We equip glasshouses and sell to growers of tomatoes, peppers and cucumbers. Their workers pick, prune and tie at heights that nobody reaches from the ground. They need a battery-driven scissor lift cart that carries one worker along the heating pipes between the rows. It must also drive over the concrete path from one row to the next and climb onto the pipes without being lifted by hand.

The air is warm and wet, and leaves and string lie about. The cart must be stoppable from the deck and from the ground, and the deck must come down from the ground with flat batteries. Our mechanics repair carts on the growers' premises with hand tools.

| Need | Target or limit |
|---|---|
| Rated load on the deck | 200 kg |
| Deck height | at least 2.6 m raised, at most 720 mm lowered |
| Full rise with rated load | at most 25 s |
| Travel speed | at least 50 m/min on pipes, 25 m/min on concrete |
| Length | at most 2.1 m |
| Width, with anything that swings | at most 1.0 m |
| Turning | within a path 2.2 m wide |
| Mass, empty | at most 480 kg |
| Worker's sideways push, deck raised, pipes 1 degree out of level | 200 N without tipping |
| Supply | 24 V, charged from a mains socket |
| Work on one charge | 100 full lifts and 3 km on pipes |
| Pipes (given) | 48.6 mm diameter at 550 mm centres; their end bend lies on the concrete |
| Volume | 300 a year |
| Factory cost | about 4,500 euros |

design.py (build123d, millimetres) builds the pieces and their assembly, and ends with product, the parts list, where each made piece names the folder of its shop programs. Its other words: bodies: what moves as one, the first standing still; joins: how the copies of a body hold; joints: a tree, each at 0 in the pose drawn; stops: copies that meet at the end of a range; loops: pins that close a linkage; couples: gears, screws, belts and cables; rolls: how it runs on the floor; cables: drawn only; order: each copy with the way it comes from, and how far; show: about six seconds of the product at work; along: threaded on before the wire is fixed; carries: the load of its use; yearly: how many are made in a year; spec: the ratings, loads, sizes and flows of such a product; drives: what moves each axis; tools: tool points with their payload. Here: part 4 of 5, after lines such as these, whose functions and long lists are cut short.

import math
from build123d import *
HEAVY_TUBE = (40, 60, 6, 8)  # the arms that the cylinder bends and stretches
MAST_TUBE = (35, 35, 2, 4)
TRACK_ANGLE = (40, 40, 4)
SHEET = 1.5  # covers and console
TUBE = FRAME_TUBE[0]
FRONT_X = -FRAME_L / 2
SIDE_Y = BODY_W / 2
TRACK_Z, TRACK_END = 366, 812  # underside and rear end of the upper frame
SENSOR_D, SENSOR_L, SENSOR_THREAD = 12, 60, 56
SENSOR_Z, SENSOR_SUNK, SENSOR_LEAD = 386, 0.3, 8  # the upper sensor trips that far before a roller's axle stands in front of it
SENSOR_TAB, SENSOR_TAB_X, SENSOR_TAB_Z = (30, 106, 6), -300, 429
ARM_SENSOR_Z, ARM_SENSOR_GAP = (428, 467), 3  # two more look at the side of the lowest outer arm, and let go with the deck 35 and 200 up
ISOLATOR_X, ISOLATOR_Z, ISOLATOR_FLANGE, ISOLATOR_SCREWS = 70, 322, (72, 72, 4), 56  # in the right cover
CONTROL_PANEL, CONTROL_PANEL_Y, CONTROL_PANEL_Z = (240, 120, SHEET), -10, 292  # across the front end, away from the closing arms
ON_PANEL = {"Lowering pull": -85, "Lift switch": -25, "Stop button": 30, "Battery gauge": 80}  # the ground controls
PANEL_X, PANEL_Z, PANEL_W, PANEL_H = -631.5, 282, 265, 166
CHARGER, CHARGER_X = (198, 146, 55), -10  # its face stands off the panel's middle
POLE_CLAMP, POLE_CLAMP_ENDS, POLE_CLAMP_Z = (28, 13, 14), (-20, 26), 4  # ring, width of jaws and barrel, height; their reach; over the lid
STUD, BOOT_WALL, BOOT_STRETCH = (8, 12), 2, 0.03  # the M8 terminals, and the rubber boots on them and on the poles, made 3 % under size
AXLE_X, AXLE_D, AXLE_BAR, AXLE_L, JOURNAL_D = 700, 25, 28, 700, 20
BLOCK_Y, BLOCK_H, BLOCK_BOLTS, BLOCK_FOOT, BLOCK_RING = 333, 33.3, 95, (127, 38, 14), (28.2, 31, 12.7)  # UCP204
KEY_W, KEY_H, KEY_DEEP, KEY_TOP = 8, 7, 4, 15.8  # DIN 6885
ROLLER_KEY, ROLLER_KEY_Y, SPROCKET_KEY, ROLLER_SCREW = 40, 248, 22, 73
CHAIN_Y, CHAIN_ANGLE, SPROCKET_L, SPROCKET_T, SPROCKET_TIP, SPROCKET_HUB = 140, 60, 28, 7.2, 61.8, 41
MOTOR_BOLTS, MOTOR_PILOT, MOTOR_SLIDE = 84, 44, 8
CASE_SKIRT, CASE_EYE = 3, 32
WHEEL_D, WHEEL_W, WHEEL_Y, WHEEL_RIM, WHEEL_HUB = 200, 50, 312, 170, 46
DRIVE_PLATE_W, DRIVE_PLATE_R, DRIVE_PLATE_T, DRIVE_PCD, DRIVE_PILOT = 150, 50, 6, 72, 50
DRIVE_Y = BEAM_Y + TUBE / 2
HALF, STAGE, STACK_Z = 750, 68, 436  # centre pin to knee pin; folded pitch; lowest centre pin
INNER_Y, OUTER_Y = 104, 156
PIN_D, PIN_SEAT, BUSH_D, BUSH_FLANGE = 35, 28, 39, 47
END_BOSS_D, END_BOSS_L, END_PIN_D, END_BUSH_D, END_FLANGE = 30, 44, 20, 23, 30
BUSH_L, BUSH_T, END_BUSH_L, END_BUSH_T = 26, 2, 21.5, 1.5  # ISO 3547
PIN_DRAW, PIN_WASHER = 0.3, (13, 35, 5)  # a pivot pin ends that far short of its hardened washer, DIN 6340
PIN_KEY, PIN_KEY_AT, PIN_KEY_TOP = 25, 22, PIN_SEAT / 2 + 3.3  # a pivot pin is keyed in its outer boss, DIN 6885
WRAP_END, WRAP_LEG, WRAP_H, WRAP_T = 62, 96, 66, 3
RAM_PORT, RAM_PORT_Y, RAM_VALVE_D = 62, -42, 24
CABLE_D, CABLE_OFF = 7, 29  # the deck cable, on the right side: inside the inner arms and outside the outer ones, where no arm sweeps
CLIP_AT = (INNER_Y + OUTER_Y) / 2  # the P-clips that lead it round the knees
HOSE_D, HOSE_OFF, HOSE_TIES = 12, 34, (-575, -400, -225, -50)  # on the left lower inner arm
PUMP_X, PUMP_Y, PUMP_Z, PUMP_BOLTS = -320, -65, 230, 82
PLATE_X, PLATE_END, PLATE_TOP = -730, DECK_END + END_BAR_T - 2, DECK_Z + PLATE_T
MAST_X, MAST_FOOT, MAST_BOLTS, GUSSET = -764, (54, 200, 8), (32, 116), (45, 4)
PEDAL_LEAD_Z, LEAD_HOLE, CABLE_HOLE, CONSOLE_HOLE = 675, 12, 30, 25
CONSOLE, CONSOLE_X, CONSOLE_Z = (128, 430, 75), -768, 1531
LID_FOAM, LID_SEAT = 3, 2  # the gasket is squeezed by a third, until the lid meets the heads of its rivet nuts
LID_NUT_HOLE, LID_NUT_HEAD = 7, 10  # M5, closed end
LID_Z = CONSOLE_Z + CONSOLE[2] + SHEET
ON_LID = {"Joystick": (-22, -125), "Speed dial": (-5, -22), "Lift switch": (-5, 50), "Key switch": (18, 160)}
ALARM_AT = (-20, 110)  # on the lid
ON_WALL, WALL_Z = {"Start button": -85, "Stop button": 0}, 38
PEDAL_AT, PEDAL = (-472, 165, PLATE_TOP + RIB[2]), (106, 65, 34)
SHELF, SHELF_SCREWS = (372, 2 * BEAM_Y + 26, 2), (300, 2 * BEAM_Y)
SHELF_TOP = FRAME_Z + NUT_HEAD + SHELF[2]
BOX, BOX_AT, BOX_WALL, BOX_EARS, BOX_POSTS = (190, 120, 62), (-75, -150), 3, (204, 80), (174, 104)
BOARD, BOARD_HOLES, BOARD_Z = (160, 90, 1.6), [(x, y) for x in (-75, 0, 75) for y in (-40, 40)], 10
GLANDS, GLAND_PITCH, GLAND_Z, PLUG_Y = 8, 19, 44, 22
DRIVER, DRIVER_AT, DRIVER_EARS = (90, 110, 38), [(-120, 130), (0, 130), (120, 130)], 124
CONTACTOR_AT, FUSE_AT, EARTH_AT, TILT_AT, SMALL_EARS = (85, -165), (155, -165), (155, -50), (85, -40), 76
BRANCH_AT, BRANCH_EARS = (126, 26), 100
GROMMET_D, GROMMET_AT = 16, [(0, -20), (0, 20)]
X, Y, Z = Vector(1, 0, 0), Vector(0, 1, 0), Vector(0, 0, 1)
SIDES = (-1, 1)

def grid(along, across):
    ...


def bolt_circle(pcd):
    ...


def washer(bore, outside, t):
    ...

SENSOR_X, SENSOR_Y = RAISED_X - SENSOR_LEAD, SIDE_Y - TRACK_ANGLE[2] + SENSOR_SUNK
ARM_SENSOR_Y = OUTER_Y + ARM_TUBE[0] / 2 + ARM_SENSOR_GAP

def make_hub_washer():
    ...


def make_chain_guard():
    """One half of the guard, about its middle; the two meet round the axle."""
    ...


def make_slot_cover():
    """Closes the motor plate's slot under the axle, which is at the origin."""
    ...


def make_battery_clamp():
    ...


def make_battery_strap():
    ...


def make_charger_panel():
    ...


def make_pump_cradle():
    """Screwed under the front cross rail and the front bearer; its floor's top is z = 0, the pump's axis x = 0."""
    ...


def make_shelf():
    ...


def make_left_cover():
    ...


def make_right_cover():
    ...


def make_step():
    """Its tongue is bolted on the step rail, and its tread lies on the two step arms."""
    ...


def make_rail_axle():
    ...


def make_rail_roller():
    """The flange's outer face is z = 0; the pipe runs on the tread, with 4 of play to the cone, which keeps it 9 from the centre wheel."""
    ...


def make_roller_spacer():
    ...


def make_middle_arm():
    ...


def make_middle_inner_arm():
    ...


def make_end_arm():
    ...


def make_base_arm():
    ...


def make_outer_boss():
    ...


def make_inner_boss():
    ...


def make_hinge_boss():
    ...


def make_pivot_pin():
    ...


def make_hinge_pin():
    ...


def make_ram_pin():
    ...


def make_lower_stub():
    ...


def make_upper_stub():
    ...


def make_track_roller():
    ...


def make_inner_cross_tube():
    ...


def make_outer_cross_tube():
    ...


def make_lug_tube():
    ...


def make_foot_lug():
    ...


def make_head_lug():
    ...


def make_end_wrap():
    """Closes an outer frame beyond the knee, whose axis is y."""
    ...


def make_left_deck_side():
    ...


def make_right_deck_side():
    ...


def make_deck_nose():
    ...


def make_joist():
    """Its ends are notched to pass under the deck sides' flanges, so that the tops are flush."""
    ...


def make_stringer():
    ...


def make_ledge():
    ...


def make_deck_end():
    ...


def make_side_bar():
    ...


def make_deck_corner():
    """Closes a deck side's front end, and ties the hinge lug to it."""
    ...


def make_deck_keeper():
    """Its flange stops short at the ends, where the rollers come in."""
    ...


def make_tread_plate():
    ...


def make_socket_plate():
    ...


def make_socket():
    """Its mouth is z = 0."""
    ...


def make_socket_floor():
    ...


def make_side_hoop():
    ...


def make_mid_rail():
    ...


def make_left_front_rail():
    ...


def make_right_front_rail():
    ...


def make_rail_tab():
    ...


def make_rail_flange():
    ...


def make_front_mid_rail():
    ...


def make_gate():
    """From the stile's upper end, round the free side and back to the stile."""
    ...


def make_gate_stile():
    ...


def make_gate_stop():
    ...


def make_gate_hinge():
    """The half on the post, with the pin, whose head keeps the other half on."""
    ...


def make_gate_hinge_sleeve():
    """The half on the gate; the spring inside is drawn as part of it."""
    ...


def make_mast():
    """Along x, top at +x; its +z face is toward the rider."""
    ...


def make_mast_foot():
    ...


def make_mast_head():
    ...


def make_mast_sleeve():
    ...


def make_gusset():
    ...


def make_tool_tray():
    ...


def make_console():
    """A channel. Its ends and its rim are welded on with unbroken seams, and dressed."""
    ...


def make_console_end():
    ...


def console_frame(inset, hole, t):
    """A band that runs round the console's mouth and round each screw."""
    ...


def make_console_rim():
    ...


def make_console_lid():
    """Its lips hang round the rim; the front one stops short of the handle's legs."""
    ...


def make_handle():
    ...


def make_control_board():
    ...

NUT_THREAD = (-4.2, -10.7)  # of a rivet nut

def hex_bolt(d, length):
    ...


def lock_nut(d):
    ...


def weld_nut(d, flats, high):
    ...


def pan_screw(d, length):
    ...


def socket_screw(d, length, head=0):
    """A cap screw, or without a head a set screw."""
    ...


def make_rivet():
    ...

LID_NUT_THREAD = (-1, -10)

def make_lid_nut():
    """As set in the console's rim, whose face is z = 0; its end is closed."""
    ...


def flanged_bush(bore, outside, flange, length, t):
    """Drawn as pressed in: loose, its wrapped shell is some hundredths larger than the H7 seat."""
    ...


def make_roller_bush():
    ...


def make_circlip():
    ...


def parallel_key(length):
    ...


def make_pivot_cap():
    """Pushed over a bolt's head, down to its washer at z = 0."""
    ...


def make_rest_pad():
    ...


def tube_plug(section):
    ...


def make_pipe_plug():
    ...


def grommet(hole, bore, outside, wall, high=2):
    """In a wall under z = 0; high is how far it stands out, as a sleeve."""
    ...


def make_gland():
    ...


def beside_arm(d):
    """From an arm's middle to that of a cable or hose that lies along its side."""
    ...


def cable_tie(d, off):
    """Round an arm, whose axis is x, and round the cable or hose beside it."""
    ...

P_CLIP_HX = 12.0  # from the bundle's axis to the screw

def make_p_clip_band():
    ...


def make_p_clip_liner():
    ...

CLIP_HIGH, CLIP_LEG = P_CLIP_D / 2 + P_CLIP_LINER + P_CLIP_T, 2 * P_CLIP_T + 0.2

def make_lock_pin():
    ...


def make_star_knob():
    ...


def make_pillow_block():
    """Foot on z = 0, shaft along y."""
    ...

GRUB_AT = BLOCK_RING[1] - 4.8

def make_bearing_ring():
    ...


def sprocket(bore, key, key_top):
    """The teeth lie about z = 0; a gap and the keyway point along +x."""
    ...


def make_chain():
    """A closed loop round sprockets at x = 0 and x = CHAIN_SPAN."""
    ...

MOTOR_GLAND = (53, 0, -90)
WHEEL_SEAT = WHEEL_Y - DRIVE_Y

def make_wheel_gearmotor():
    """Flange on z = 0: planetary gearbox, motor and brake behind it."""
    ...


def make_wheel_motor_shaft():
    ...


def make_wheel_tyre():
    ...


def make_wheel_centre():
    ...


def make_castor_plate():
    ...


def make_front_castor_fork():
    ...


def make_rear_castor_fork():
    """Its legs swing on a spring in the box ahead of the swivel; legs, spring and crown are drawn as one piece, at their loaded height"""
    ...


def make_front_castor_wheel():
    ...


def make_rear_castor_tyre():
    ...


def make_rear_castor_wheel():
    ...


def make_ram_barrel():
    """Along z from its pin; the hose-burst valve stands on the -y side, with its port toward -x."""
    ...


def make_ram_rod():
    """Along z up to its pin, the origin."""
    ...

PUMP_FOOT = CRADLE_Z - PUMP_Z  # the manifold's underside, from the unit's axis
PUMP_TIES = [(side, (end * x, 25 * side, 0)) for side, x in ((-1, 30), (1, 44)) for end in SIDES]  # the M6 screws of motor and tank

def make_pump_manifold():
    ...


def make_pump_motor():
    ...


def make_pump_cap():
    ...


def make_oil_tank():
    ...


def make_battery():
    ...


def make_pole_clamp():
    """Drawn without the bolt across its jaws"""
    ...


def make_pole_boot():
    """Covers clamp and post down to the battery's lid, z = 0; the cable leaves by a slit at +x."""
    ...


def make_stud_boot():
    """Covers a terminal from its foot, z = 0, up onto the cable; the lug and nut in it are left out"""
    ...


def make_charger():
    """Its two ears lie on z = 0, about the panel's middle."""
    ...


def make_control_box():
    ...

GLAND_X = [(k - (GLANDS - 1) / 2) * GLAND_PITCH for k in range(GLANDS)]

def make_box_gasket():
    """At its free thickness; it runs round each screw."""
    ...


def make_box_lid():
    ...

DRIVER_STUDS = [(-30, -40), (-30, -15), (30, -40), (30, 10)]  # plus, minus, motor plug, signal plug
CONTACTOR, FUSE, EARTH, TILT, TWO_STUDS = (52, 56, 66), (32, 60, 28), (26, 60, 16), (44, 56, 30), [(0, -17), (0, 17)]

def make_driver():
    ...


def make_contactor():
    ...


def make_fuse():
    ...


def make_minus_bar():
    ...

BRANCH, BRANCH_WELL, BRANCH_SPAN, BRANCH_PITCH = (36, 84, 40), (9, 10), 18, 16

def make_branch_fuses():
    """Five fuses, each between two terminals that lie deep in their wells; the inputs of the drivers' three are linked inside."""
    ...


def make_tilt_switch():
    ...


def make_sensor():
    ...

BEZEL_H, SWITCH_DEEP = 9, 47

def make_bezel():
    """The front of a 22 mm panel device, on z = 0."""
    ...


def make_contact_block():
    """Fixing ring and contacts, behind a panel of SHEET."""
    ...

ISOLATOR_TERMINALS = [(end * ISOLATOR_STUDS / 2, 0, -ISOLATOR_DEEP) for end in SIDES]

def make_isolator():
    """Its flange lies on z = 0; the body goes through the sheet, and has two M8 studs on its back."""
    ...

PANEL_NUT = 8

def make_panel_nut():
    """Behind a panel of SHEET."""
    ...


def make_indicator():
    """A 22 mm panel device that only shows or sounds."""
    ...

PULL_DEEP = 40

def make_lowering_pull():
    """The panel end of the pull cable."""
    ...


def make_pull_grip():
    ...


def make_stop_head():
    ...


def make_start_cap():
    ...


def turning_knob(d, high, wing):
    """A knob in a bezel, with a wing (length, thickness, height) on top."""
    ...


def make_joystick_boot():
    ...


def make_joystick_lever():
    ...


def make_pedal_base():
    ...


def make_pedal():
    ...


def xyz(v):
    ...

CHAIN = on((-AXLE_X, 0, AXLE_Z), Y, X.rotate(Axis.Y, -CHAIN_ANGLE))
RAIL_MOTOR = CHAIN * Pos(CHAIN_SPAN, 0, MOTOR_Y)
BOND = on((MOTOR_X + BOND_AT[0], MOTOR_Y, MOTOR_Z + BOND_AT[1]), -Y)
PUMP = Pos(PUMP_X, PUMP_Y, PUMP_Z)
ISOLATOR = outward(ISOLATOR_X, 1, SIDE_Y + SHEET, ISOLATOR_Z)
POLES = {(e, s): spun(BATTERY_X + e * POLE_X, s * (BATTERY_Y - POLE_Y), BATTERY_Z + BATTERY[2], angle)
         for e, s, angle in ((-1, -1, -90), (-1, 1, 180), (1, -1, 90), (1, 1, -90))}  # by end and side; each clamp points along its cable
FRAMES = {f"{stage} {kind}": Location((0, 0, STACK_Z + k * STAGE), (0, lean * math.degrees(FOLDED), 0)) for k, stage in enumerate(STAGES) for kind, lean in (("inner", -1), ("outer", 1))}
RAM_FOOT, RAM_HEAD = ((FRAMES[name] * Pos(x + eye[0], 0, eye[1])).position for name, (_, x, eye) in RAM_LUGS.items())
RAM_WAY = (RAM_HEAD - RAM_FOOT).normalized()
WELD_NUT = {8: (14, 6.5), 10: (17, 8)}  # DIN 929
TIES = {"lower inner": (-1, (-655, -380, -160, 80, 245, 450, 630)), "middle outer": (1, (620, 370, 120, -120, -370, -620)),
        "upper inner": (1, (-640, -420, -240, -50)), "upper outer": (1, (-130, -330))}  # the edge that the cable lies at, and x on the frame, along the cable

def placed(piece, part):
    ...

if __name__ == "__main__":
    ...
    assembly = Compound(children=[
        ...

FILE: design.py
        *placed("Washer M8", washer(8.4, 16, 1.6)),  # Washer M8
        *placed("Bolt M8x20", hex_bolt(8, 20)),  # Bolt M8x20
        *placed("Motor sprocket", sprocket(20, 6, 12.8)),  # Motor sprocket
        *placed("Rail axle", make_rail_axle()),  # Rail axle
        *placed("Sprocket key", parallel_key(SPROCKET_KEY)),  # Sprocket key
        *placed("Axle sprocket", sprocket(AXLE_D, KEY_W, KEY_TOP)),  # Axle sprocket
        *placed("Set screw M6x8", socket_screw(6, 8)),  # Set screw M6x8
        *placed("Roller key", parallel_key(ROLLER_KEY)),  # Roller key
        *placed("Rail roller", make_rail_roller()),  # Rail roller
        *placed("Roller spacer", make_roller_spacer()),  # Roller spacer
        *placed("Set screw M8x10", socket_screw(8, 10)),  # Set screw M8x10
        *placed("Pillow block", make_pillow_block()),  # Pillow block
        *placed("Bearing ring", make_bearing_ring()),  # Bearing ring
        *placed("Set screw M6x5", socket_screw(6, 5)),  # Set screw M6x5
        *placed("Washer M10", washer(10.5, 20, 2)),  # Washer M10
        *placed("Bolt M10x35", hex_bolt(10, 35)),  # Bolt M10x35
        *placed("Lock nut M10", lock_nut(10)),  # Lock nut M10
        *placed("Chain", make_chain()),  # Chain
        *placed("Chain guard", make_chain_guard()),  # Chain guard
        *placed("Blind grommet", grommet(CASE_EYE, 0, CASE_EYE + 5, SHEET)),  # Blind grommet
        *placed("Bolt M6x8", hex_bolt(6, 8)),  # Bolt M6x8
        *placed("Slot cover", make_slot_cover()),  # Slot cover
        *placed("Pump cradle", make_pump_cradle()),  # Pump cradle
        *placed("Pump manifold", make_pump_manifold()),  # Pump manifold
        *placed("Pump motor", make_pump_motor()),  # Pump motor
        *placed("Pump cap", make_pump_cap()),  # Pump cap

        *placed("Oil tank", make_oil_tank()),  # Oil tank
        *placed("Stud boot", make_stud_boot()),  # Stud boot
        *placed("Bolt M10x20", hex_bolt(10, 20)),  # Bolt M10x20
        *placed("Bolt M6x16", hex_bolt(6, 16)),  # Bolt M6x16
        *placed("Charger", make_charger()),  # Charger
        *placed("Charger panel", make_charger_panel()),  # Charger panel
        *placed("Bolt M6x10", hex_bolt(6, 10)),  # Bolt M6x10
        *placed("Washer M6", washer(6.4, 12, 1.6)),  # Washer M6
        *placed("Shelf", make_shelf()),  # Shelf
        *placed("Grommet", grommet(GROMMET_D, 10, 20, SHELF[2])),  # Grommet
        *placed("Control box", make_control_box()),  # Control box
        *placed("Motor driver", make_driver()),  # Motor driver
        *placed("Contactor", make_contactor()),  # Contactor
        *placed("Main fuse", make_fuse()),  # Main fuse
        *placed("Minus bar", make_minus_bar()),  # Minus bar
        *placed("Tilt switch", make_tilt_switch()),  # Tilt switch
        *placed("Branch fuses", make_branch_fuses()),  # Branch fuses
        *placed("Screw M4x12", pan_screw(4, 12)),  # Screw M4x12
        *placed("Lock nut M4", lock_nut(4)),  # Lock nut M4
        *placed("Cable gland", make_gland()),  # Cable gland
        *placed("Control board", make_control_board()),  # Control board
        *placed("Screw M3x6", pan_screw(3, 6)),  # Screw M3x6
        *placed("Box gasket", make_box_gasket()),  # Box gasket
        *placed("Box lid", make_box_lid()),  # Box lid
        *placed("Battery", make_battery()),  # Battery
        *placed("Battery clamp", make_battery_clamp()),  # Battery clamp
        *placed("Pole clamp", make_pole_clamp()),  # Pole clamp
        *placed("Plus boot", make_pole_boot()),  # Plus boot
        *placed("Minus boot", make_pole_boot()),  # Minus boot
        *placed("Bolt M8x220", hex_bolt(8, 220)),  # Bolt M8x220
        *placed("Lock nut M8", lock_nut(8)),  # Lock nut M8
        *placed("Battery strap", make_battery_strap()),  # Battery strap
        *placed("Wheel gearmotor", make_wheel_gearmotor()),  # Wheel gearmotor
        *placed("Wheel motor shaft", make_wheel_motor_shaft()),  # Wheel motor shaft
        *placed("Bolt M8x16", hex_bolt(8, 16)),  # Bolt M8x16
        *placed("Wheel centre", make_wheel_centre()),  # Wheel centre
        *placed("Wheel tyre", make_wheel_tyre()),  # Wheel tyre
        *placed("Hub washer", make_hub_washer()),  # Hub washer
        *placed("Cap screw M12x30", socket_screw(12, 30, 18)),  # Cap screw M12x30
        *placed("Front castor plate", make_castor_plate()),  # Front castor plate
        *placed("Front castor fork", make_front_castor_fork()),  # Front castor fork
        *placed("Front castor wheel", make_front_castor_wheel()),  # Front castor wheel
        *placed("Bolt M10x25", hex_bolt(10, 25)),  # Bolt M10x25
        *placed("Rear castor plate", make_castor_plate()),  # Rear castor plate
        *placed("Rear castor fork", make_rear_castor_fork()),  # Rear castor fork
        *placed("Rear castor wheel", make_rear_castor_wheel()),  # Rear castor wheel
        *placed("Rear castor tyre", make_rear_castor_tyre()),  # Rear castor tyre
        *placed("End arm", make_end_arm()),  # End arm
        *placed("Outer cross tube", make_outer_cross_tube()),  # Outer cross tube
        *placed("End wrap", make_end_wrap()),  # End wrap
        *placed("Outer boss", make_outer_boss()),  # Outer boss
        *placed("Lower stub", make_lower_stub()),  # Lower stub
        *placed("Track roller", make_track_roller()),  # Track roller
        *placed("Roller bush", make_roller_bush()),  # Roller bush
        *placed("Circlip", make_circlip()),  # Circlip
        *placed("Rest pad", make_rest_pad()),  # Rest pad
        *placed("Base arm", make_base_arm()),  # Base arm
        *placed("Inner cross tube", make_inner_cross_tube()),  # Inner cross tube
        *placed("Lug tube", make_lug_tube()),  # Lug tube
        *placed("Foot lug", make_foot_lug()),  # Foot lug
        *placed("Inner boss", make_inner_boss()),  # Inner boss
        *placed("Pivot bush", flanged_bush(PIN_D, BUSH_D, BUSH_FLANGE, BUSH_L, BUSH_T)),  # Pivot bush
        *placed("Hinge boss", make_hinge_boss()),  # Hinge boss
        *placed("Hinge bush", flanged_bush(END_PIN_D, END_BUSH_D, END_FLANGE, END_BUSH_L, END_BUSH_T)),  # Hinge bush
        *placed("Heavy arm plug", tube_plug(HEAVY_TUBE)),  # Heavy arm plug
        *placed("Hinge pin", make_hinge_pin()),  # Hinge pin
        *placed("Pin washer", washer(*PIN_WASHER)),  # Pin washer
        *placed("Bolt M12x25", hex_bolt(12, 25)),  # Bolt M12x25
        *placed("Pivot pin", make_pivot_pin()),  # Pivot pin
        *placed("Pin key", parallel_key(PIN_KEY)),  # Pin key
        *placed("Pivot cap", make_pivot_cap()),  # Pivot cap
        *placed("Middle arm", make_middle_arm()),  # Middle arm
        *placed("Middle inner arm", make_middle_inner_arm()),  # Middle inner arm
        *placed("Head lug", make_head_lug()),  # Head lug
        *placed("Ram barrel", make_ram_barrel()),  # Ram barrel
        *placed("Ram rod", make_ram_rod()),  # Ram rod
        *placed("Ram pin", make_ram_pin()),  # Ram pin
        *placed("Upper stub", make_upper_stub()),  # Upper stub
        *placed("Left deck side", make_left_deck_side()),  # Left deck side
        *placed("Right deck side", make_right_deck_side()),  # Right deck side
        *placed("Deck nose", make_deck_nose()),  # Deck nose
        *placed("Joist", make_joist()),  # Joist
        *placed("Deck end", make_deck_end()),  # Deck end
        *placed("Ledge", make_ledge()),  # Ledge
        *placed("Weld nut M8", weld_nut(8, *WELD_NUT[8])),  # Weld nut M8
        *placed("Stringer", make_stringer()),  # Stringer
        *placed("Deck corner", make_deck_corner()),  # Deck corner
        *placed("Side bar", make_side_bar()),  # Side bar
        *placed("Deck keeper", make_deck_keeper()),  # Deck keeper
        *placed("Socket plate", make_socket_plate()),  # Socket plate
        *placed("Socket", make_socket()),  # Socket
        *placed("Socket floor", make_socket_floor()),  # Socket floor
        *placed("Weld nut M10", weld_nut(10, *WELD_NUT[10])),  # Weld nut M10
        *placed("Tread plate", make_tread_plate()),  # Tread plate
        *placed("Rivet", make_rivet()),  # Rivet
        *placed("Mast foot", make_mast_foot()),  # Mast foot
        *placed("Mast", make_mast()),  # Mast
        *placed("Mast head", make_mast_head()),  # Mast head
        *placed("Console", make_console()),  # Console
        *placed("Console end", make_console_end()),  # Console end
        *placed("Console rim", make_console_rim()),  # Console rim
        *placed("Tool tray", make_tool_tray()),  # Tool tray
        *placed("Handle", make_handle()),  # Handle
        *placed("Gusset", make_gusset()),  # Gusset
        *placed("Mast sleeve", make_mast_sleeve()),  # Mast sleeve
        *placed("Pipe plug", make_pipe_plug()),  # Pipe plug
        *placed("Lead sleeve", grommet(LEAD_HOLE, 6.2, 17, MAST_TUBE[2], 24)),  # Lead sleeve
        *placed("Console grommet", grommet(CONSOLE_HOLE, 19, 29, SHEET)),  # Console grommet
        *placed("Start button", make_bezel()),  # Start button
        *placed("Start button head", make_start_cap()),  # Start button head
        *placed("Start button contacts", make_contact_block()),  # Start button contacts
        *placed("Stop button", make_bezel()),  # Stop button
        *placed("Stop button head", make_stop_head()),  # Stop button head
        *placed("Stop button contacts", make_contact_block()),  # Stop button contacts
        *placed("Lid nut", make_lid_nut()),  # Lid nut
        *placed("Console gasket", console_frame(1, LID_NUT_HEAD + 1, LID_FOAM)),  # Console gasket
        *placed("Console lid", make_console_lid()),  # Console lid
        *placed("Joystick", make_joystick_boot()),  # Joystick
        *placed("Joystick grip", make_joystick_lever()),  # Joystick grip
        *placed("Joystick contacts", make_contact_block()),  # Joystick contacts
        *placed("Speed dial", make_bezel()),  # Speed dial
        *placed("Speed dial grip", turning_knob(30, 12, (32, 5, 2))),  # Speed dial grip
        *placed("Speed dial contacts", make_contact_block()),  # Speed dial contacts
        *placed("Lift switch", make_bezel()),  # Lift switch
        *placed("Lift switch grip", turning_knob(24, 8, (34, 10, 16))),  # Lift switch grip
        *placed("Lift switch contacts", make_contact_block()),  # Lift switch contacts
        *placed("Key switch", make_bezel()),  # Key switch
        *placed("Key switch grip", turning_knob(12, 2, (40, 2.5, 30))),  # Key switch grip
        *placed("Key switch contacts", make_contact_block()),  # Key switch contacts
        *placed("Alarm", make_indicator()),  # Alarm
        *placed("Panel nut", make_panel_nut()),  # Panel nut
        *placed("Screw M5x8", pan_screw(5, 8)),  # Screw M5x8
        *placed("Screw M5x12", pan_screw(5, 12)),  # Screw M5x12
        *placed("Left front rail", make_left_front_rail()),  # Left front rail
        *placed("Rail tab", make_rail_tab()),  # Rail tab
        *placed("Rail flange", make_rail_flange()),  # Rail flange
        *placed("Side hoop", make_side_hoop()),  # Side hoop
        *placed("Mid rail", make_mid_rail()),  # Mid rail
        *placed("Front mid rail", make_front_mid_rail()),  # Front mid rail
        *placed("Gate stop", make_gate_stop()),  # Gate stop
        *placed("Star knob", make_star_knob()),  # Star knob
        *placed("Right front rail", make_right_front_rail()),  # Right front rail
        *placed("Gate hinge", make_gate_hinge()),  # Gate hinge
        *placed("Gate hinge sleeve", make_gate_hinge_sleeve()),  # Gate hinge sleeve
        *placed("Gate stile", make_gate_stile()),  # Gate stile
        *placed("Gate", make_gate()),  # Gate
        *placed("Bolt M8x60", hex_bolt(8, 60)),  # Bolt M8x60
        *placed("Pedal base", make_pedal_base()),  # Pedal base
        *placed("Pedal", make_pedal()),  # Pedal
        *placed("Cable tie", cable_tie(CABLE_D, CABLE_OFF)),  # Cable tie
        *placed("Hose tie", cable_tie(HOSE_D, HOSE_OFF)),  # Hose tie
        *placed("P-clip band", make_p_clip_band()),  # P-clip band
        *placed("P-clip liner", make_p_clip_liner()),  # P-clip liner
        *placed("Height sensor", make_sensor()),  # Height sensor
        *placed("Sensor nut", lock_nut(12)),  # Sensor nut
        *placed("Lock pin", make_lock_pin()),  # Lock pin
        *placed("Left cover", make_left_cover()),  # Left cover
        *placed("Screw M4x6", pan_screw(4, 6)),  # Screw M4x6
        *placed("Right cover", make_right_cover()),  # Right cover
        *placed("Isolator", make_isolator()),  # Isolator
        *placed("Isolator grip", turning_knob(44, 6, (60, 12, 18))),  # Isolator grip
        *placed("Battery gauge", make_indicator()),  # Battery gauge
        *placed("Lowering pull", make_lowering_pull()),  # Lowering pull
        *placed("Lowering pull grip", make_pull_grip()),  # Lowering pull grip
        *placed("Step", make_step()),  # Step
        *placed("Bolt M8x35", hex_bolt(8, 35)),  # Bolt M8x35
    ])

GREY, RED, BLACK, ZINC = "#3b4043 paint", "#a3121f paint", "black plastic", "zinc steel"
S235, S355, DC01 = "mild steel S235", "structural steel S355", "steel DC01"
MADE = [
    (S235, GREY, "Side rail, End rail, Cross rail, Bearer, Drive beam, Short post, Long post, Step rail, Step sleeve, Step arm, Hinge beam, Axle tie, Left track, Right track, Track end, Left keeper, "
                 "Right keeper, Roller bracket, Bracket sole, Castor spacer, Castor seat, Drive plate, Motor plate, Battery tray, Battery clamp, Battery strap, Strap tab, Sensor tab, Panel bar, Pump cradle, "
                 "Bracket gusset, Rest post, Rest cap, Pin stop, Side bar, Deck corner, Deck keeper, Socket, Socket floor"),
    (S355, GREY, "Hinge lug, Left deck side, Right deck side, Deck nose, Joist, Deck end, Ledge, Stringer, Socket plate"),
    (DC01, GREY, "Chain guard, Slot cover, Charger panel, Control panel, Left cover, Right cover"),
    ("galvanised steel DX51D", ZINC, "Shelf"),
    (S355, RED, "Base arm, Middle arm, Middle inner arm, End arm, Outer boss, Inner boss, Hinge boss, Lower stub, Upper stub, Inner cross tube, Outer cross tube, Lug tube, Foot lug, Head lug, "
                "Side hoop, Left front rail, Right front rail, Handle, Gate"),
    (S235, RED, "End wrap, Step, Mid rail, Front mid rail, Gate stile, Gate stop, Rail tab, Rail flange, Mast, Mast foot, Mast head, Mast sleeve, Gusset, Tool tray"),
    (DC01, RED, "Console, Console end, Console rim, Console lid"),
    ("steel C45", ZINC, "Track roller"),
    ("alloy steel 42CrMo4", ZINC, "Rail axle, Pivot pin, Hinge pin, Ram pin"),  # from quenched and tempered bar
    (S235, ZINC, "Hub washer, Roller spacer"),
    ("ductile iron", GREY, "Rail roller"),
    ("aluminium 5052-H32", "aluminium", "Tread plate"),
    ("FR4", "green plastic", "Control board"),
]
YELLOW_ZINC = ("Screw M4x6", "Bolt M6x8", "Bolt M6x10", "Bolt M6x16", "Bolt M8x20", "Bolt M10x25", "Bolt M10x35", "Lock nut M10", "Cap screw M12x30")
LOCKED = ("Bolt", "Cap screw", "Set screw", "Screw")  # those that have no lock nut come with a locking patch, DIN 267-28
NUTTED = ("Screw M4x12", "Bolt M8x35", "Bolt M8x60", "Bolt M10x25", "Bolt M10x35")
STANDARD = {"Bolt": "ISO4017", "Lock nut": "ISO10511", "Washer": "ISO7089", "Set screw": "ISO4026", "Cap screw": "ISO4762", "Screw": "ISO7045"}


def thread(d, pitch, start, end, male=False):
    return {"male": male, "d": d, "pitch": pitch, "from": xyz(start), "to": xyz(end)}


def bought(name, material, finish, grams, *threads, **words):
    return {"bought": name, "material": material, "finish": finish, "grams": grams, **({"threads": list(threads)} if threads else {}), **words}


def panel_pieces(piece, actuator, name, finish, grams=20, bezel=BLACK):
    """A 22 mm device: its bezel, what the hand works, and the contact block that screws on the bezel."""
    return {piece: bought(name, "plastic", bezel, 18, PANEL_THREAD), actuator: bought(name, "plastic", finish, grams),
            piece + " contacts": bought(name, "plastic", BLACK, 35, thread(22, 1, (0, 0, -SHEET), (0, 0, -14)))}


PLANNED = {"Right track": {"threads": [thread(SENSOR_D, 1, (-SENSOR_X, 0, SENSOR_Z - TRACK_Z), (-SENSOR_X, TRACK_ANGLE[2], SENSOR_Z - TRACK_Z))]},
           "Sensor tab": {"threads": [thread(SENSOR_D, 1, (0, z - SENSOR_TAB_Z, 0), (0, z - SENSOR_TAB_Z, SENSOR_TAB[2])) for z in ARM_SENSOR_Z]}}
PANEL_THREAD = thread(22, 1, (0, 0, -SHEET), (0, 0, -13), True)
UCP204 = "pillow block UCP204, shaft 20, 33.3 high, bolts 95 apart"
RAIL_GEARMOTOR = "DC gear motor 24 V 400 W, 18:1 gearbox, 178 rpm, with spring-applied brake and hand release"
WHEEL_GEARMOTOR = "DC wheel gear motor 24 V 200 W, 60:1 planetary gearbox, 50 rpm, with spring-applied brake and latching hand release"
DRIVE_WHEEL = "drive wheel 200 x 50, polyurethane on cast iron, bore 25 with keyway"
FRONT_CASTOR, REAR_CASTOR = "swivel castor 150, nylon wheel, 300 kg", "sprung swivel castor 150, polyurethane on aluminium, 300 kg"
RAM = "single-acting hydraulic cylinder 50/35 x 686, 200 bar, with bushed eyes, breather and hose-burst valve"
POWER_UNIT = "hydraulic power unit 24 V 1200 W, 1.25 cc, 4.3 l/min, with start relay, check valve, relief valve set to 120 bar, and lowering valve with flow control and cable override"
P_CLIP = "P-clip 7 mm, band 12 wide, rubber-lined steel, M5"
PULL_CABLE = "pull cable 350 with T-handle and 22 mm panel bush, 12 of travel"
SPRING_HINGE = "self-closing weld-on hinge, barrel 20 x 60, with captive pin and torsion spring"
CONTROL_BOX, FOOT_SWITCH = "ABS enclosure 190 x 120 x 65 with flanges and brass inserts, IP65", "foot switch 24 V, 1 NO, IP65"
BATTERY_SWITCH = "battery isolator switch 48 V 300 A, flange 72 x 72, two M8 studs, IP66"
BOUGHT = {
    "Bolt M8x220": bought("hexagon bolt M8 x 220, 8.8", "steel", ZINC, 92, thread(8, 1.25, (0, 0, -179), (0, 0, -220), True)),
    "Rivet nut": bought("blind rivet nut M6, flat head, sheet 0.5-3, steel", "steel", ZINC, 4.3, thread(6, 1, (0, 0, NUT_THREAD[0]), (0, 0, NUT_THREAD[1])), set=True),
    "Sensor nut": {"bought": "ISO4035 M12x1"},
    "Rest pad": bought("bumper 35 x 8 for an M5 screw, urethane rubber 90 Shore A with a steel washer inside", "rubber", "black rubber", 10),
    "Weld nut M8": bought("hexagon weld nut DIN 929 M8", "steel", GREY, 5, thread(8, 1.25, (0, 0, 0), (0, 0, WELD_NUT[8][1]))),
    "Weld nut M10": bought("hexagon weld nut DIN 929 M10", "steel", GREY, 10, thread(10, 1.5, (0, 0, 0), (0, 0, WELD_NUT[10][1]))),
    "Pin washer": bought("heavy washer DIN 6340 for M12, 13 x 35 x 5, hardened steel 350 HV, zinc flake", "steel", ZINC, 32),
    "Pin key": bought("parallel key DIN6885 A 8 x 7 x 25, steel C45", "steel", "steel", 10),
    "Lid nut": bought("sealed blind rivet nut M5, closed end, flat head, sheet 0.5-3, steel", "steel", ZINC, 3, thread(5, 0.8, (0, 0, LID_NUT_THREAD[0]), (0, 0, LID_NUT_THREAD[1])), set=True),
    "Console gasket": bought("self-adhesive closed-cell EPDM foam strip 18 x 3, laid as a frame", "foam", "black rubber", 8),
    "Rivet": bought("blind rivet 4.8 x 10, dome, aluminium, grip 4 to 6", "aluminium", "aluminium", 1, set=True),
    "Pivot bush": bought("flanged composite bush 35 x 39 x 26, flange 47", "steel", "steel", 55),
    "Hinge bush": bought("flanged composite bush 20 x 23 x 21.5, flange 30", "steel", "steel", 20),
    "Roller bush": bought("wrapped composite bush 20 x 23 x 25", "steel", "steel", 19),
    "Circlip": bought("shaft circlip DIN 471 20 x 1.2, groove 19 x 1.3", "spring steel", "blackened steel", 1.3, flexible=True),
    "Roller key": bought("parallel key DIN6885 A 8 x 7 x 40, steel C45", "steel", "steel", 17),
    "Sprocket key": bought("parallel key DIN6885 A 8 x 7 x 22, steel C45", "steel", "steel", 9),
    "Pivot cap": bought("cap for an M12 bolt head, polyethylene", "plastic", BLACK, 5),
    "Bearer plug": bought("ribbed polyethylene plug for tube 30 x 30", "plastic", BLACK, 6),
    "Spacer plug": bought("ribbed polyethylene plug for tube 30 x 20", "plastic", BLACK, 4),
    "Heavy arm plug": bought("ribbed polyethylene plug for tube 60 x 40 with a 6 mm wall", "plastic", BLACK, 11),
    "Pipe plug": bought("ribbed polyethylene plug for pipe 26.9", "plastic", BLACK, 3),
    "Grommet": bought("rubber grommet for a 16 mm hole, 16 x 10, 2 mm panel", "rubber", "black rubber", 2, flexible=True),
    "Console grommet": bought("rubber grommet for a 25 mm hole, 25 x 19, 1.5 mm panel", "rubber", "black rubber", 3, flexible=True),
    "Blind grommet": bought("blind rubber grommet for a 32 mm hole, 1.5 mm panel", "rubber", "black rubber", 5, flexible=True),
    "Lead sleeve": bought("rubber grommet with bend sleeve for a 12 mm hole, cable 6", "rubber", "black rubber", 3, flexible=True),
    "Cable gland": bought("nylon cable gland M12 x 1.5 for a tapped hole, cable to 7 mm", "plastic", BLACK, 4, thread(12, 1.5, (0, 0, 0), (0, 0, -7), True)),
    "Cable tie": bought("nylon cable tie 4.8 x 300, black", "plastic", BLACK, 2, flexible=True),
    "Hose tie": bought("nylon cable tie 4.8 x 300, black", "plastic", BLACK, 2, flexible=True),
    "P-clip band": bought(P_CLIP, "zinc steel", "zinc steel", 4.7),
    "P-clip liner": bought(P_CLIP, "rubber", "black rubber", 0.8, flexible=True),
    "Lock pin": bought("headed locking pin 16 x 62, hardened steel, class 10.9, with grip", "steel", ZINC, 130),
    "Star knob": bought("star knob 50, M10x20 stud, DIN 6336", "plastic", BLACK, 50, thread(10, 1.5, (0, 0, 0), (0, 0, -20), True)),
    "Gate hinge": bought(SPRING_HINGE, "steel", RED, 100),
    "Gate hinge sleeve": bought(SPRING_HINGE, "steel", RED, 75),
    "Pillow block": bought(UCP204, "cast iron", GREY, 588),
    "Bearing ring": bought(UCP204, "steel", "steel", 72, thread(6, 1, (JOURNAL_D / 2, 0, GRUB_AT), (BLOCK_RING[0] / 2, 0, GRUB_AT))),
    "Axle sprocket": bought("sprocket 08B-1, 14 teeth, bore 25, keyway 8", "steel", "blackened steel", 230, thread(6, 1, (KEY_TOP, 0, SPROCKET_L / 2), (SPROCKET_HUB / 2, 0, SPROCKET_L / 2))),
    "Motor sprocket": bought("sprocket 08B-1, 14 teeth, bore 20, keyway 6", "steel", "blackened steel", 270, thread(6, 1, (12.8, 0, SPROCKET_L / 2), (SPROCKET_HUB / 2, 0, SPROCKET_L / 2))),
    "Chain": bought("08B-1 chain of 44 links with its connecting link", "steel", "blackened steel", 390),
    "Rail gearmotor": bought(RAIL_GEARMOTOR, "aluminium", "black paint", 7000, *[thread(8, 1.25, (x, y, 0), (x, y, -18)) for x, y in grid(MOTOR_BOLTS, MOTOR_BOLTS)]),
    "Rail motor shaft": bought(RAIL_GEARMOTOR, "steel", "steel", 210),
    "Wheel gearmotor": bought(WHEEL_GEARMOTOR, "aluminium", "black paint", 4600, *[thread(8, 1.25, (x, y, 0), (x, y, -16)) for x, y in bolt_circle(DRIVE_PCD)]),
    "Wheel motor shaft": bought(WHEEL_GEARMOTOR, "steel", "steel", 510, thread(12, 1.75, (0, 0, WHEEL_SEAT + WHEEL_HUB - 1), (0, 0, WHEEL_SEAT + WHEEL_HUB - 29))),
    "Wheel centre": bought(DRIVE_WHEEL, "cast iron", "#26292b paint", 2900),
    "Wheel tyre": bought(DRIVE_WHEEL, "polyurethane", "#0f7aa6 rubber", 520),
    "Front castor plate": bought(FRONT_CASTOR, "steel", ZINC, 950),
    "Front castor fork": bought(FRONT_CASTOR, "steel", ZINC, 850),
    "Front castor wheel": bought(FRONT_CASTOR, "plastic", "#e4e4de plastic", 600),
    "Rear castor plate": bought(REAR_CASTOR, "steel", ZINC, 950),
    "Rear castor fork": bought(REAR_CASTOR, "steel", ZINC, 1500),
    "Rear castor wheel": bought(REAR_CASTOR, "aluminium", "aluminium", 560),
    "Rear castor tyre": bought(REAR_CASTOR, "polyurethane", "#d3202e rubber", 300),
    "Ram barrel": bought(RAM, "steel", "black paint", 7100),
    "Ram rod": bought(RAM, "steel", "chrome", 7000),
    "Pump manifold": bought(POWER_UNIT, "aluminium", "aluminium", 1900, *[thread(10, 1.5, (e * PUMP_BOLTS / 2, 0, PUMP_FOOT), (e * PUMP_BOLTS / 2, 0, PUMP_FOOT + 20)) for e in SIDES],
                            *[thread(6, 1, spot, Vector(spot) - 14 * side * Y) for side, spot in PUMP_TIES]),
    "Pump motor": bought(POWER_UNIT, "steel", "black paint", 3400, *[thread(6, 1, spot, Vector(spot) + 10 * Y, True) for side, spot in PUMP_TIES if side < 0]),
    "Pump cap": bought(POWER_UNIT, "plastic", "#a9adad plastic", 60),
    "Oil tank": bought(POWER_UNIT, "steel", "black paint", 3000, *[thread(6, 1, spot, Vector(spot) - 10 * Y, True) for side, spot in PUMP_TIES if side > 0]),
    "Battery": bought("deep-cycle lead-acid battery 12 V 110 Ah, group 27", "plastic", BLACK, 29000),
    "Pole clamp": bought("battery pole clamp for a 17 mm post, tinned brass, cable 16 mm2", "brass", "chrome", 70),
    "Plus boot": bought("insulating boot for a battery pole clamp, EPDM rubber, red", "rubber", "red rubber", 10, flexible=True),
    "Minus boot": bought("insulating boot for a battery pole clamp, EPDM rubber, black", "rubber", "black rubber", 10, flexible=True),
    "Stud boot": bought("insulating boot for an M8 stud terminal, EPDM rubber", "rubber", "black rubber", 3, flexible=True),
    "Charger": bought("sealed battery charger 230 V to 24 V 15 A, earthed case, with a fused and capped C14 inlet and a drive-inhibit contact", "aluminium", "#e0b410 paint", 2400),
    "Control box": bought(CONTROL_BOX, "plastic", "#c9cbc8 plastic", 260, *[thread(4, 0.7, (x, y, BOX[2]), (x, y, BOX[2] - 12)) for x, y in grid(*BOX_POSTS)],
                          *[thread(3, 0.5, (x, y, BOARD_Z), (x, y, BOARD_Z - 7)) for x, y in BOARD_HOLES], *[thread(12, 1.5, (x, BOX[1] / 2, GLAND_Z), (x, BOX[1] / 2 - 4, GLAND_Z)) for x in GLAND_X]),
    "Box gasket": bought("EPDM foam gasket for the enclosure 190 x 120", "foam", "black rubber", 1),
    "Box lid": bought("lid for the enclosure 190 x 120", "plastic", "#c9cbc8 plastic", 70),
    "Motor driver": bought("sealed reversing DC motor driver 24 V 30 A, 60 A peak, with brake output, IP65", "aluminium", "blackened steel", 420),
    "Contactor": bought("sealed DC contactor 24 V 150 A, IP66", "plastic", BLACK, 450),
    "Main fuse": bought("fuse 125 A in a covered holder", "plastic", BLACK, 90),
    "Branch fuses": bought("touch-proof holder with five fuses: 50 A, 30 A and 30 A on one input, 5 A and 20 A apart", "plastic", BLACK, 170),
    "Minus bar": bought("bus bar 150 A with two M8 studs", "plastic", BLACK, 80),
    "Tilt switch": bought("tilt switch 24 V, 1 degree, damped, NPN, NC, IP67", "plastic", BLACK, 110),
    "Height sensor": bought("inductive sensor M12 x 1, 24 V, 6 mm, flush, NPN, IP67", "brass", "chrome", 35, thread(SENSOR_D, 1, (0, 0, 0), (0, 0, SENSOR_THREAD), True)),
    "Alarm": bought("flashing panel buzzer 22 mm, 24 V 20 mA, 85 dB, IP65", "plastic", "red plastic", 20, PANEL_THREAD),
    "Battery gauge": bought("battery charge indicator 22 mm, 24 V lead-acid, IP65", "plastic", BLACK, 20, PANEL_THREAD),
    "Panel nut": bought("fixing nut M22 x 1 for panel devices", "plastic", BLACK, 3, thread(22, 1, (0, 0, -SHEET), (0, 0, -SHEET - PANEL_NUT))),
    "Lowering pull": bought(PULL_CABLE, "steel", ZINC, 70, PANEL_THREAD),
    "Lowering pull grip": bought(PULL_CABLE, "plastic", "red plastic", 30),
    **panel_pieces("Stop button", "Stop button head", "emergency stop switch 22 mm, mushroom head 40, latching, 2 NC, IP65", "red plastic", bezel="chrome"),
    **panel_pieces("Start button", "Start button head", "push button 22 mm, 1 NO, IP65", "red plastic", 6, "chrome"),
    **panel_pieces("Joystick", "Joystick grip", "joystick 22 mm, two axes, 5 V, 0.5 to 4.5 V out, spring return, IP65", BLACK),
    **panel_pieces("Speed dial", "Speed dial grip", "potentiometer 22 mm, 5 kilohm, with knob, IP65", BLACK, 10),
    **panel_pieces("Lift switch", "Lift switch grip", "selector switch 22 mm, 3 positions, spring return, 2 NO, IP65", "red plastic", 10),
    **panel_pieces("Key switch", "Key switch grip", "key switch 22 mm, 2 positions, maintained, 1 NO, IP65", "chrome", 15),
    "Isolator": bought(BATTERY_SWITCH, "plastic", BLACK, 240),
    "Isolator grip": bought(BATTERY_SWITCH, "plastic", "red plastic", 35),
    "Pedal base": bought(FOOT_SWITCH, "steel", "black paint", 220),
    "Pedal": bought(FOOT_SWITCH, "aluminium", "#e8c613 paint", 70),
}


def cable(d, finish, *corners, body="chassis", bend=3.1, hangs_to=()):
    """A cable from corner to corner, with bends of that many diameters; a body's name among the corners holds from there on.
    From the last corner it may hang free to an end (body, place, direction)."""
    stations, through = [], []
    for corner in corners:
        if isinstance(corner, str):
            body = corner
        else:
            stations.append((body, Vector(corner)))
    ways = [(b[1] - a[1]).normalized() for a, b in zip(stations, stations[1:])]
    for k, (body, spot) in enumerate(stations):
        before, after = ways[max(k - 1, 0)], ways[min(k, len(ways) - 1)]
        back = bend * d * math.tan(math.radians(before.get_angle(after)) / 2)
        through += [(body, spot - back * before, before), (body, spot + back * after, after)] if back > 0.3 else [(body, spot, (before + after).normalized())]
    return {"d": d, "finish": finish, "through": [[body, [round(c, 1) for c in spot], [round(c, 3) for c in way]] for body, spot, way in (*through, *hangs_to)]}


def stud(at, size, k):
    """The top of a terminal stud on the shelf."""
    return Vector(at[0] + TWO_STUDS[k][0], at[1] + TWO_STUDS[k][1], SHELF_TOP + size[2] + STUD[1])


def driver_stud(k, n, shift=0):
    return Vector(DRIVER_AT[k][0] + DRIVER_STUDS[n][0] + shift, DRIVER_AT[k][1] + DRIVER_STUDS[n][1], SHELF_TOP + DRIVER[2] + 8)


def branch(way, end):
    """A terminal of the branch fuses: ways -2 to 0 the drivers, 1 board, 2 charger; end -1 toward the batteries, 1 toward the load."""
    return Vector(BRANCH_AT[0] + way * BRANCH_PITCH, BRANCH_AT[1] + end * BRANCH_SPAN / 2, SHELF_TOP + BRANCH[2] - BRANCH_WELL[1])


def over(spot, z):
    return Vector(spot.X, spot.Y, z)


def arch(d, finish, a, b, z, *between):
    """From one upright terminal to another, at height z."""
    return cable(d, finish, a, over(a, z), *[(x, y, z) for x, y in between], over(b, z), b)


def from_board(k, y):
    """From plug k of the board, out through its gland, as far as y."""
    x, plug = BOX_AT[0] + GLAND_X[k], BOX_AT[1] + PLUG_Y
    return (x, plug, SHELF_TOP + BOARD_Z + BOARD[2] + 9), (x, plug, SHELF_TOP + GLAND_Z), (x, y, SHELF_TOP + GLAND_Z)


def on_frame(name, *spots):
    return name, *[(FRAMES[name] * Pos(*spot)).position for spot in spots]


def along_arm(name):
    """The deck cable's way through the ties of a frame's right arm."""
    edge, stations = TIES[name]
    y = INNER_Y - beside_arm(CABLE_D) if name.endswith("inner") else OUTER_Y + beside_arm(CABLE_D)
    return on_frame(name, *[(x, y, edge * CABLE_OFF) for x in stations])


def round_knee(end):
    """From the inner arm, past the wrap's edge, through the clip and round to the outer arm. The first stretch is taut when folded, and bows clear as the knee opens."""
    face = HALF + WRAP_END + CLIP_HIGH
    spots = [(face + 22, 50, -48), (face, CLIP_AT - 25, -P_CLIP_HX), (face, OUTER_Y + 44, -P_CLIP_HX), (HALF - 40, OUTER_Y + 44, end * 18)]
    return on_frame("middle outer", *[(end * x, y, end * z) for x, y, z in spots][::end])


def behind_panel(name, deep=SWITCH_DEEP):
    return Vector(FRONT_X + TUBE + deep, ON_PANEL[name], CONTROL_PANEL_Z)


def pole(end, side):
    """The mouth of a pole clamp's barrel."""
    return (POLES[end, side] * Pos(POLE_CLAMP_ENDS[1], 0, POLE_CLAMP_Z + POLE_CLAMP[2] / 2)).position


def arm_sensor(z, beyond=0):
    return Vector(SENSOR_TAB_X, ARM_SENSOR_Y + SENSOR_L + beyond, z)


def lid_block(name):
    return Vector(CONSOLE_X + ON_LID[name][0], ON_LID[name][1], LID_Z - SWITCH_DEEP + 12)


PLUS, MINUS, SIGNAL, SHEATH, EARTH_LEAD = "red rubber", "black rubber", "#1f4fb5 rubber", "black rubber", "#7fb521 rubber"
ISOLATOR_IN, ISOLATOR_OUT = ((ISOLATOR * Pos(spot)).position - STUD[1] * Y for spot in ISOLATOR_TERMINALS)
POLE_Z = pole(1, 1).Z
WALL_BACK = Vector(CONSOLE_X + CONSOLE[0] / 2 - SWITCH_DEEP, 0, CONSOLE_Z + WALL_Z)
RELAY, PUMP_MINUS, VALVE, PUMP_PORT = (PUMP.position + spot for spot in ((0, -138, 64), (0, -152, 52), (-74, -18, 18), (15, 0, 62)))
RAM_DOWN = RAM_WAY.cross(Y)
RAM_VALVE = RAM_FOOT + RAM_PORT * RAM_WAY + RAM_PORT_Y * Y + RAM_VALVE_D / 2 * RAM_DOWN
HOSE_Y, VALVE_PULL = beside_arm(HOSE_D) - INNER_Y, PUMP.position + (-110, 0, 18)
MOTOR_ENTRY = (RAIL_MOTOR * Pos(*MOTOR_GLAND)).position
CHARGER_BACK = Vector(PANEL_X + 75, CHARGER[2] - 7 - SIDE_Y, PANEL_Z + 50)
ALARM_BACK = Vector(CONSOLE_X + ALARM_AT[0] + 10, ALARM_AT[1], LID_Z - SWITCH_DEEP + 5)
PEDAL_TAIL = Vector(PEDAL_AT) + (-PEDAL[0] / 2 - 14, 0, 16)
COIL = Vector(CONTACTOR_AT[0] + CONTACTOR[0] / 2, CONTACTOR_AT[1], SHELF_TOP)

# Rails: 24 V from two batteries in series, through the 125 A fuse and the isolator; 24 V power behind the contactor, 105 A at most (pump 67 A; or rail motor 21 A and 50 at peak,
#   with wheel motors of 11 A and 27 at peak each); 24 V control, 2 A, taken ahead of the contactor through the 5 A fuse, and 3 A on the board; 5 V logic, 0.1 A, from the board's converter.
#   The charger feeds in ahead of the isolator through the 20 A fuse; its inlet earths its case, and the case earths the frame at a screw of its own. Every pole and stud has a boot.
# Pump motor: its start relay, 16 mm2. Rail and wheel motors with their brakes: one reversing driver each, with its own fuse (50, 30 and 30 A, fed by 16 mm2) and its own 6 mm2 pair,
#   and a four-core cable out; speed and direction come by plug J3.
# Board outputs: start relay and lowering valve J1, contactor coil J8, whose cable also brings plus and minus; alarm J2; battery gauge J4. Inputs: joystick, speed dial, lift switch, start button and
#   pedal by the 14-core deck cable J2, ground lift switch J4, top sensor J5, down and guard sensors J6 by one split lead, tilt switch J7, the charger's inhibit contact J1, and the battery's voltage.
# The stop has two channels: key, deck stop (J2) and chassis stop (J4) lie in the plus of coil, relay and valve, and the stops' second contacts in their minus. Either cuts all drives, and the
#   brakes fall in; the controller reads both, and won't start if they differ. The pull cable on the front panel lowers the deck without power.
# The alarm sounds while the deck is lowered. At the guard sensor, with 70 still between the arms, it stops; it goes on only after 3 s, and once the lift switch has been let go and worked again.
# These and the other interlocks (no travel while lifting or charging, creep speed with the deck up, floor wheels only with it down, ground switch before deck switch, stop on a broken
#   joystick wire, alarm and no lifting on a low battery) are the controller's program
# A cable of several cores is drawn as one line to its unit, without lugs and plugs
CABLES = [
    cable(8, PLUS, pole(1, -1), pole(1, 1)),
    cable(8, PLUS, pole(-1, -1), (pole(-1, -1).X, stud(FUSE_AT, FUSE, 1).Y, POLE_Z), over(stud(FUSE_AT, FUSE, 1), POLE_Z), stud(FUSE_AT, FUSE, 1)),
    cable(8, MINUS, pole(-1, 1), pole(-1, 1) - 32 * X, over(pole(-1, 1) - 32 * X, 284), (212, stud(EARTH_AT, EARTH, 1).Y, 284), over(stud(EARTH_AT, EARTH, 1), 284), stud(EARTH_AT, EARTH, 1)),
    cable(8, PLUS, stud(FUSE_AT, FUSE, 0), over(stud(FUSE_AT, FUSE, 0), ISOLATOR_Z), (66, -70, ISOLATOR_Z - 8), (66, -20, ISOLATOR_Z - 8), (ISOLATOR_IN.X, 60, ISOLATOR_Z), ISOLATOR_IN),
    cable(8, PLUS, ISOLATOR_OUT, (ISOLATOR_OUT.X, -80, ISOLATOR_Z), over(stud(CONTACTOR_AT, CONTACTOR, 1), 336), stud(CONTACTOR_AT, CONTACTOR, 1)),
    cable(8, PLUS, stud(CONTACTOR_AT, CONTACTOR, 0), over(stud(CONTACTOR_AT, CONTACTOR, 0), 348), (-170, -165, 348), (-250, -165, 348), (-255, -236, 310), RELAY + (10, -34, 0), RELAY + 10 * X),
    cable(8, MINUS, stud(EARTH_AT, EARTH, 0), over(stud(EARTH_AT, EARTH, 0), 304), (20, -95, 304), (-262, -125, 328), over(PUMP_MINUS, 328), PUMP_MINUS),
    cable(8, PLUS, stud(CONTACTOR_AT, CONTACTOR, 0), over(stud(CONTACTOR_AT, CONTACTOR, 0), 336), (140, -135, 336), (120, -100, 300), (110, -60, 287), over(branch(-1, -1), 287), branch(-1, -1)),
    *[arch(5.5, PLUS, branch(k - 2, 1), driver_stud(k, 0), z, *between) for k, z, between in ((0, 292, [(40, 50), (-110, 50)]), (1, 286, [(60, 68)]), (2, 300, []))],
    cable(3, PLUS, stud(CONTACTOR_AT, CONTACTOR, 1), over(stud(CONTACTOR_AT, CONTACTOR, 1), 315), (112, -140, 310), (124, -116, 282), (122, -20, 282), over(branch(1, -1), 282), branch(1, -1)),
    cable(3, PLUS, branch(1, 1), over(branch(1, 1), 276), (131, 20, 276), (131, -110, 276), (128, COIL.Y + 12, SHELF_TOP + 40), COIL + (0, 12, 40)),
    arch(4, PLUS, stud(FUSE_AT, FUSE, 0), branch(2, -1), 284, (139, -165), (139, -20)),
    *[arch(5.5, MINUS, stud(EARTH_AT, EARTH, 1), driver_stud(k, 1), 298 - 6 * k, (176, 10), (176, 127 - 6 * k), (DRIVER_AT[k][0] + 10, 127 - 6 * k)) for k in range(3)],
    cable(9, SHEATH, driver_stud(0, 2), over(driver_stud(0, 2), 318), (-180, 62, 318), (-500, 62, 330), MOTOR_ENTRY + 62 * CHAIN.x_axis.direction, MOTOR_ENTRY),
    *[cable(8, SHEATH, driver_stud(k, 2), over(driver_stud(k, 2), z), (*GROMMET_AT[k - 1], z), (*GROMMET_AT[k - 1], 175), (90, 60 * s, 160), (90, (DRIVE_Y - 160) * s, WHEEL_D / 2), (48, (DRIVE_Y - 160) * s, WHEEL_D / 2))
      for k, s, z in ((1, -1, 300), (2, 1, 310))],
    cable(4, PLUS, CHARGER_BACK, CHARGER_BACK + 24 * Y, (-470, -170, 352), (-330, -185, 338), (-235, -150, 358), (-150, 56, 340), (branch(2, 1).X, 56, 335), over(branch(2, 1), 290), branch(2, 1)),
    cable(4, SIGNAL, CHARGER_BACK - 12 * Z, CHARGER_BACK + (0, 24, -12), (-440, -190, 300), (-360, -217, 277), PUMP_MINUS - (4, 0, 5)),
    cable(3, EARTH_LEAD, CHARGER_BACK - 24 * Z, CHARGER_BACK + (0, 22, -24), (-530, -110, BOND.position.Z), BOND.position + (-14, -40, 0), BOND.position + (-18, -2, 0), BOND.position + (-6, -1.5, 0)),
    cable(5, SIGNAL, *from_board(0, -45), (-235, -45, 264), (-262, -112, 298), (-350, -116, 294), VALVE - 40 * Y, VALVE),
    cable(4, SIGNAL, VALVE - 10 * X, VALVE - (10, 130, 0), (-360, -232, 285), RELAY - (10, 26, 0), RELAY - 10 * X),
    cable(4, SIGNAL, VALVE - 18 * X, VALVE - (18, 42, 0), (-500, -118, 290), CHARGER_BACK + (0, 24, -40), CHARGER_BACK - 40 * Z),
    cable(CABLE_D, SHEATH, *from_board(1, 10), (-200, 20, 310), (-260, 70, 342), (-320, 104, 346), (-470, 104, 346), (-692, 112, 345), *on_frame("lower inner", (-692, INNER_Y - beside_arm(CABLE_D), -CABLE_OFF)),
          *along_arm("lower inner"), *round_knee(1), *along_arm("middle outer"), *round_knee(-1), *along_arm("upper inner"), *on_frame("upper inner", (30, 76, 42), (30, 184, 42)),
          *along_arm("upper outer"), *on_frame("upper outer", (-390, 186, 37), (-430, 100, 37), (-520, 100, 30), (-640, 96, -4), (-700, 56, -12)),
          "deck", (MAST_X + 30, 16, 582), (MAST_X, 0, 582), (MAST_X, 0, 990), (MAST_X - 10, 0, 1035), (MAST_X - 10, 0, 1475), (MAST_X - 5, 0, 1515),
          (MAST_X - 5, 0, 1540), (MAST_X - 5, 0, WALL_BACK.Z), WALL_BACK + 4 * X),
    cable(5, SHEATH, *from_board(2, 14), (-105, 40, 305), (-125, 100, 305), over(driver_stud(0, 3, -3), 305), driver_stud(0, 3, -3)),
    *[arch(5, SHEATH, driver_stud(k, 3, 3), driver_stud(k + 1, 3, -3), 286) for k in (0, 1)],
    cable(6, SHEATH, *from_board(3, -10), (-200, -10, 305), (-420, -5, 320), (-660, -5, 320), behind_panel("Stop button") + (32, 0, 10), behind_panel("Stop button") + 10 * Z),
    *[cable(4, SIGNAL, behind_panel("Stop button") + (0, 6 * s, -6), behind_panel("Stop button") + (26, 6 * s, -6), behind_panel(name) + (26, 0, -6), behind_panel(name) - 6 * Z)
      for s, name in zip(SIDES, ("Lift switch", "Battery gauge"))],
    cable(4, SHEATH, *from_board(4, 48), (230, 48, SHELF_TOP + GLAND_Z), (230, 150, 305), (228, 195, 305), (238, 240, 305), (300, 229, 375), (SENSOR_X - 40, 229, 375),
          (SENSOR_X - 35, SENSOR_Y + SENSOR_L + 26, SENSOR_Z), (SENSOR_X, SENSOR_Y + SENSOR_L + 26, SENSOR_Z), (SENSOR_X, SENSOR_Y + SENSOR_L, SENSOR_Z)),
    cable(4, SHEATH, *from_board(5, 10), (-45, 55, 328), (-250, 150, 335), (SENSOR_TAB_X, 215, 345), arm_sensor(350, 22), arm_sensor(ARM_SENSOR_Z[1], 22), arm_sensor(ARM_SENSOR_Z[1])),
    cable(4, SHEATH, arm_sensor(400, 22), arm_sensor(ARM_SENSOR_Z[0], 22), arm_sensor(ARM_SENSOR_Z[0])),
    cable(4, SHEATH, *from_board(6, TILT_AT[1]), (30, TILT_AT[1], SHELF_TOP + 20), (TILT_AT[0] - TILT[0] / 2, TILT_AT[1], SHELF_TOP + 20)),
    cable(5, SHEATH, *from_board(7, -52), (36, -52, SHELF_TOP + GLAND_Z), (36, CONTACTOR_AT[1], SHELF_TOP + GLAND_Z), (CONTACTOR_AT[0] - CONTACTOR[0] / 2, CONTACTOR_AT[1], SHELF_TOP + GLAND_Z)),
    cable(3, MINUS, COIL + 22 * Z, (126, COIL.Y, SHELF_TOP + 22), (126, -95, SHELF_TOP + 22), (126, -75, 268), over(stud(EARTH_AT, EARTH, 0), 268), stud(EARTH_AT, EARTH, 0)),
    cable(5, SHEATH, PEDAL_TAIL, PEDAL_TAIL - 35 * X, (-650, 60, 657), (-705, -125, PLATE_TOP + 4), (-655, -130, PLATE_TOP + 4), (-668, 0, PEDAL_LEAD_Z), (MAST_X + 9.5, 0, PEDAL_LEAD_Z), (MAST_X + 9.5, 0, 1475),
          (MAST_X + 5, 0, 1515), (MAST_X + 5, 0, 1542), WALL_BACK + (4, 0, -12), body="deck"),
    cable(3, SIGNAL, WALL_BACK + (12, -19, 0), WALL_BACK + (12, ON_WALL["Start button"] + 19, 0), body="deck"),
    cable(3, SIGNAL, WALL_BACK + (0, ON_WALL["Start button"], 0), (lid_block("Joystick").X, ON_WALL["Start button"], WALL_BACK.Z), lid_block("Joystick") + 19 * Y, body="deck"),
    cable(3, SIGNAL, lid_block("Joystick") + (10, 19, 10), lid_block("Speed dial") + (-7, -19, 10), body="deck"),
    cable(3, SIGNAL, lid_block("Speed dial") + (-8, 19, 10), lid_block("Lift switch") + (-8, -19, 10), body="deck"),
    cable(3, PLUS, WALL_BACK + (12, 19, 0), lid_block("Key switch") + (11, -19, -3), body="deck"),
    cable(3, SIGNAL, lid_block("Lift switch") + (12, 19, 0), lid_block("Key switch") + (-11, -19, 0), body="deck"),
    cable(4, SHEATH, WALL_BACK + (8, 15, -12), WALL_BACK + (8, ALARM_AT[1], -12), ALARM_BACK + 12 * X, ALARM_BACK, body="deck"),  # two cores, from the deck cable's end
    # The pull cable's sheath, from the lowering valve to the front panel
    cable(5, SHEATH, VALVE_PULL, VALVE_PULL - 24 * X, (-520, -70, 318), (-640, -75, 318), behind_panel("Lowering pull", PULL_DEEP + 35), behind_panel("Lowering pull", PULL_DEEP), bend=6),
    # The hydraulic hose, SAE 100R7 DN6 for 200 bar, turns at the lowest hinge and follows the arm; its belly under the cylinder's foot straightens as the deck rises.
    cable(HOSE_D, "black rubber", PUMP_PORT, over(PUMP_PORT, 346), (-460, -30, 346), (-560, 12, 348),
          *on_frame("lower inner", (-700, 14, -HOSE_OFF - 8), *[(x, HOSE_Y, -HOSE_OFF) for x in (-700, HOSE_TIES[-1])]), hangs_to=[("ram barrel", RAM_VALVE, -RAM_DOWN)], bend=3.5),
]
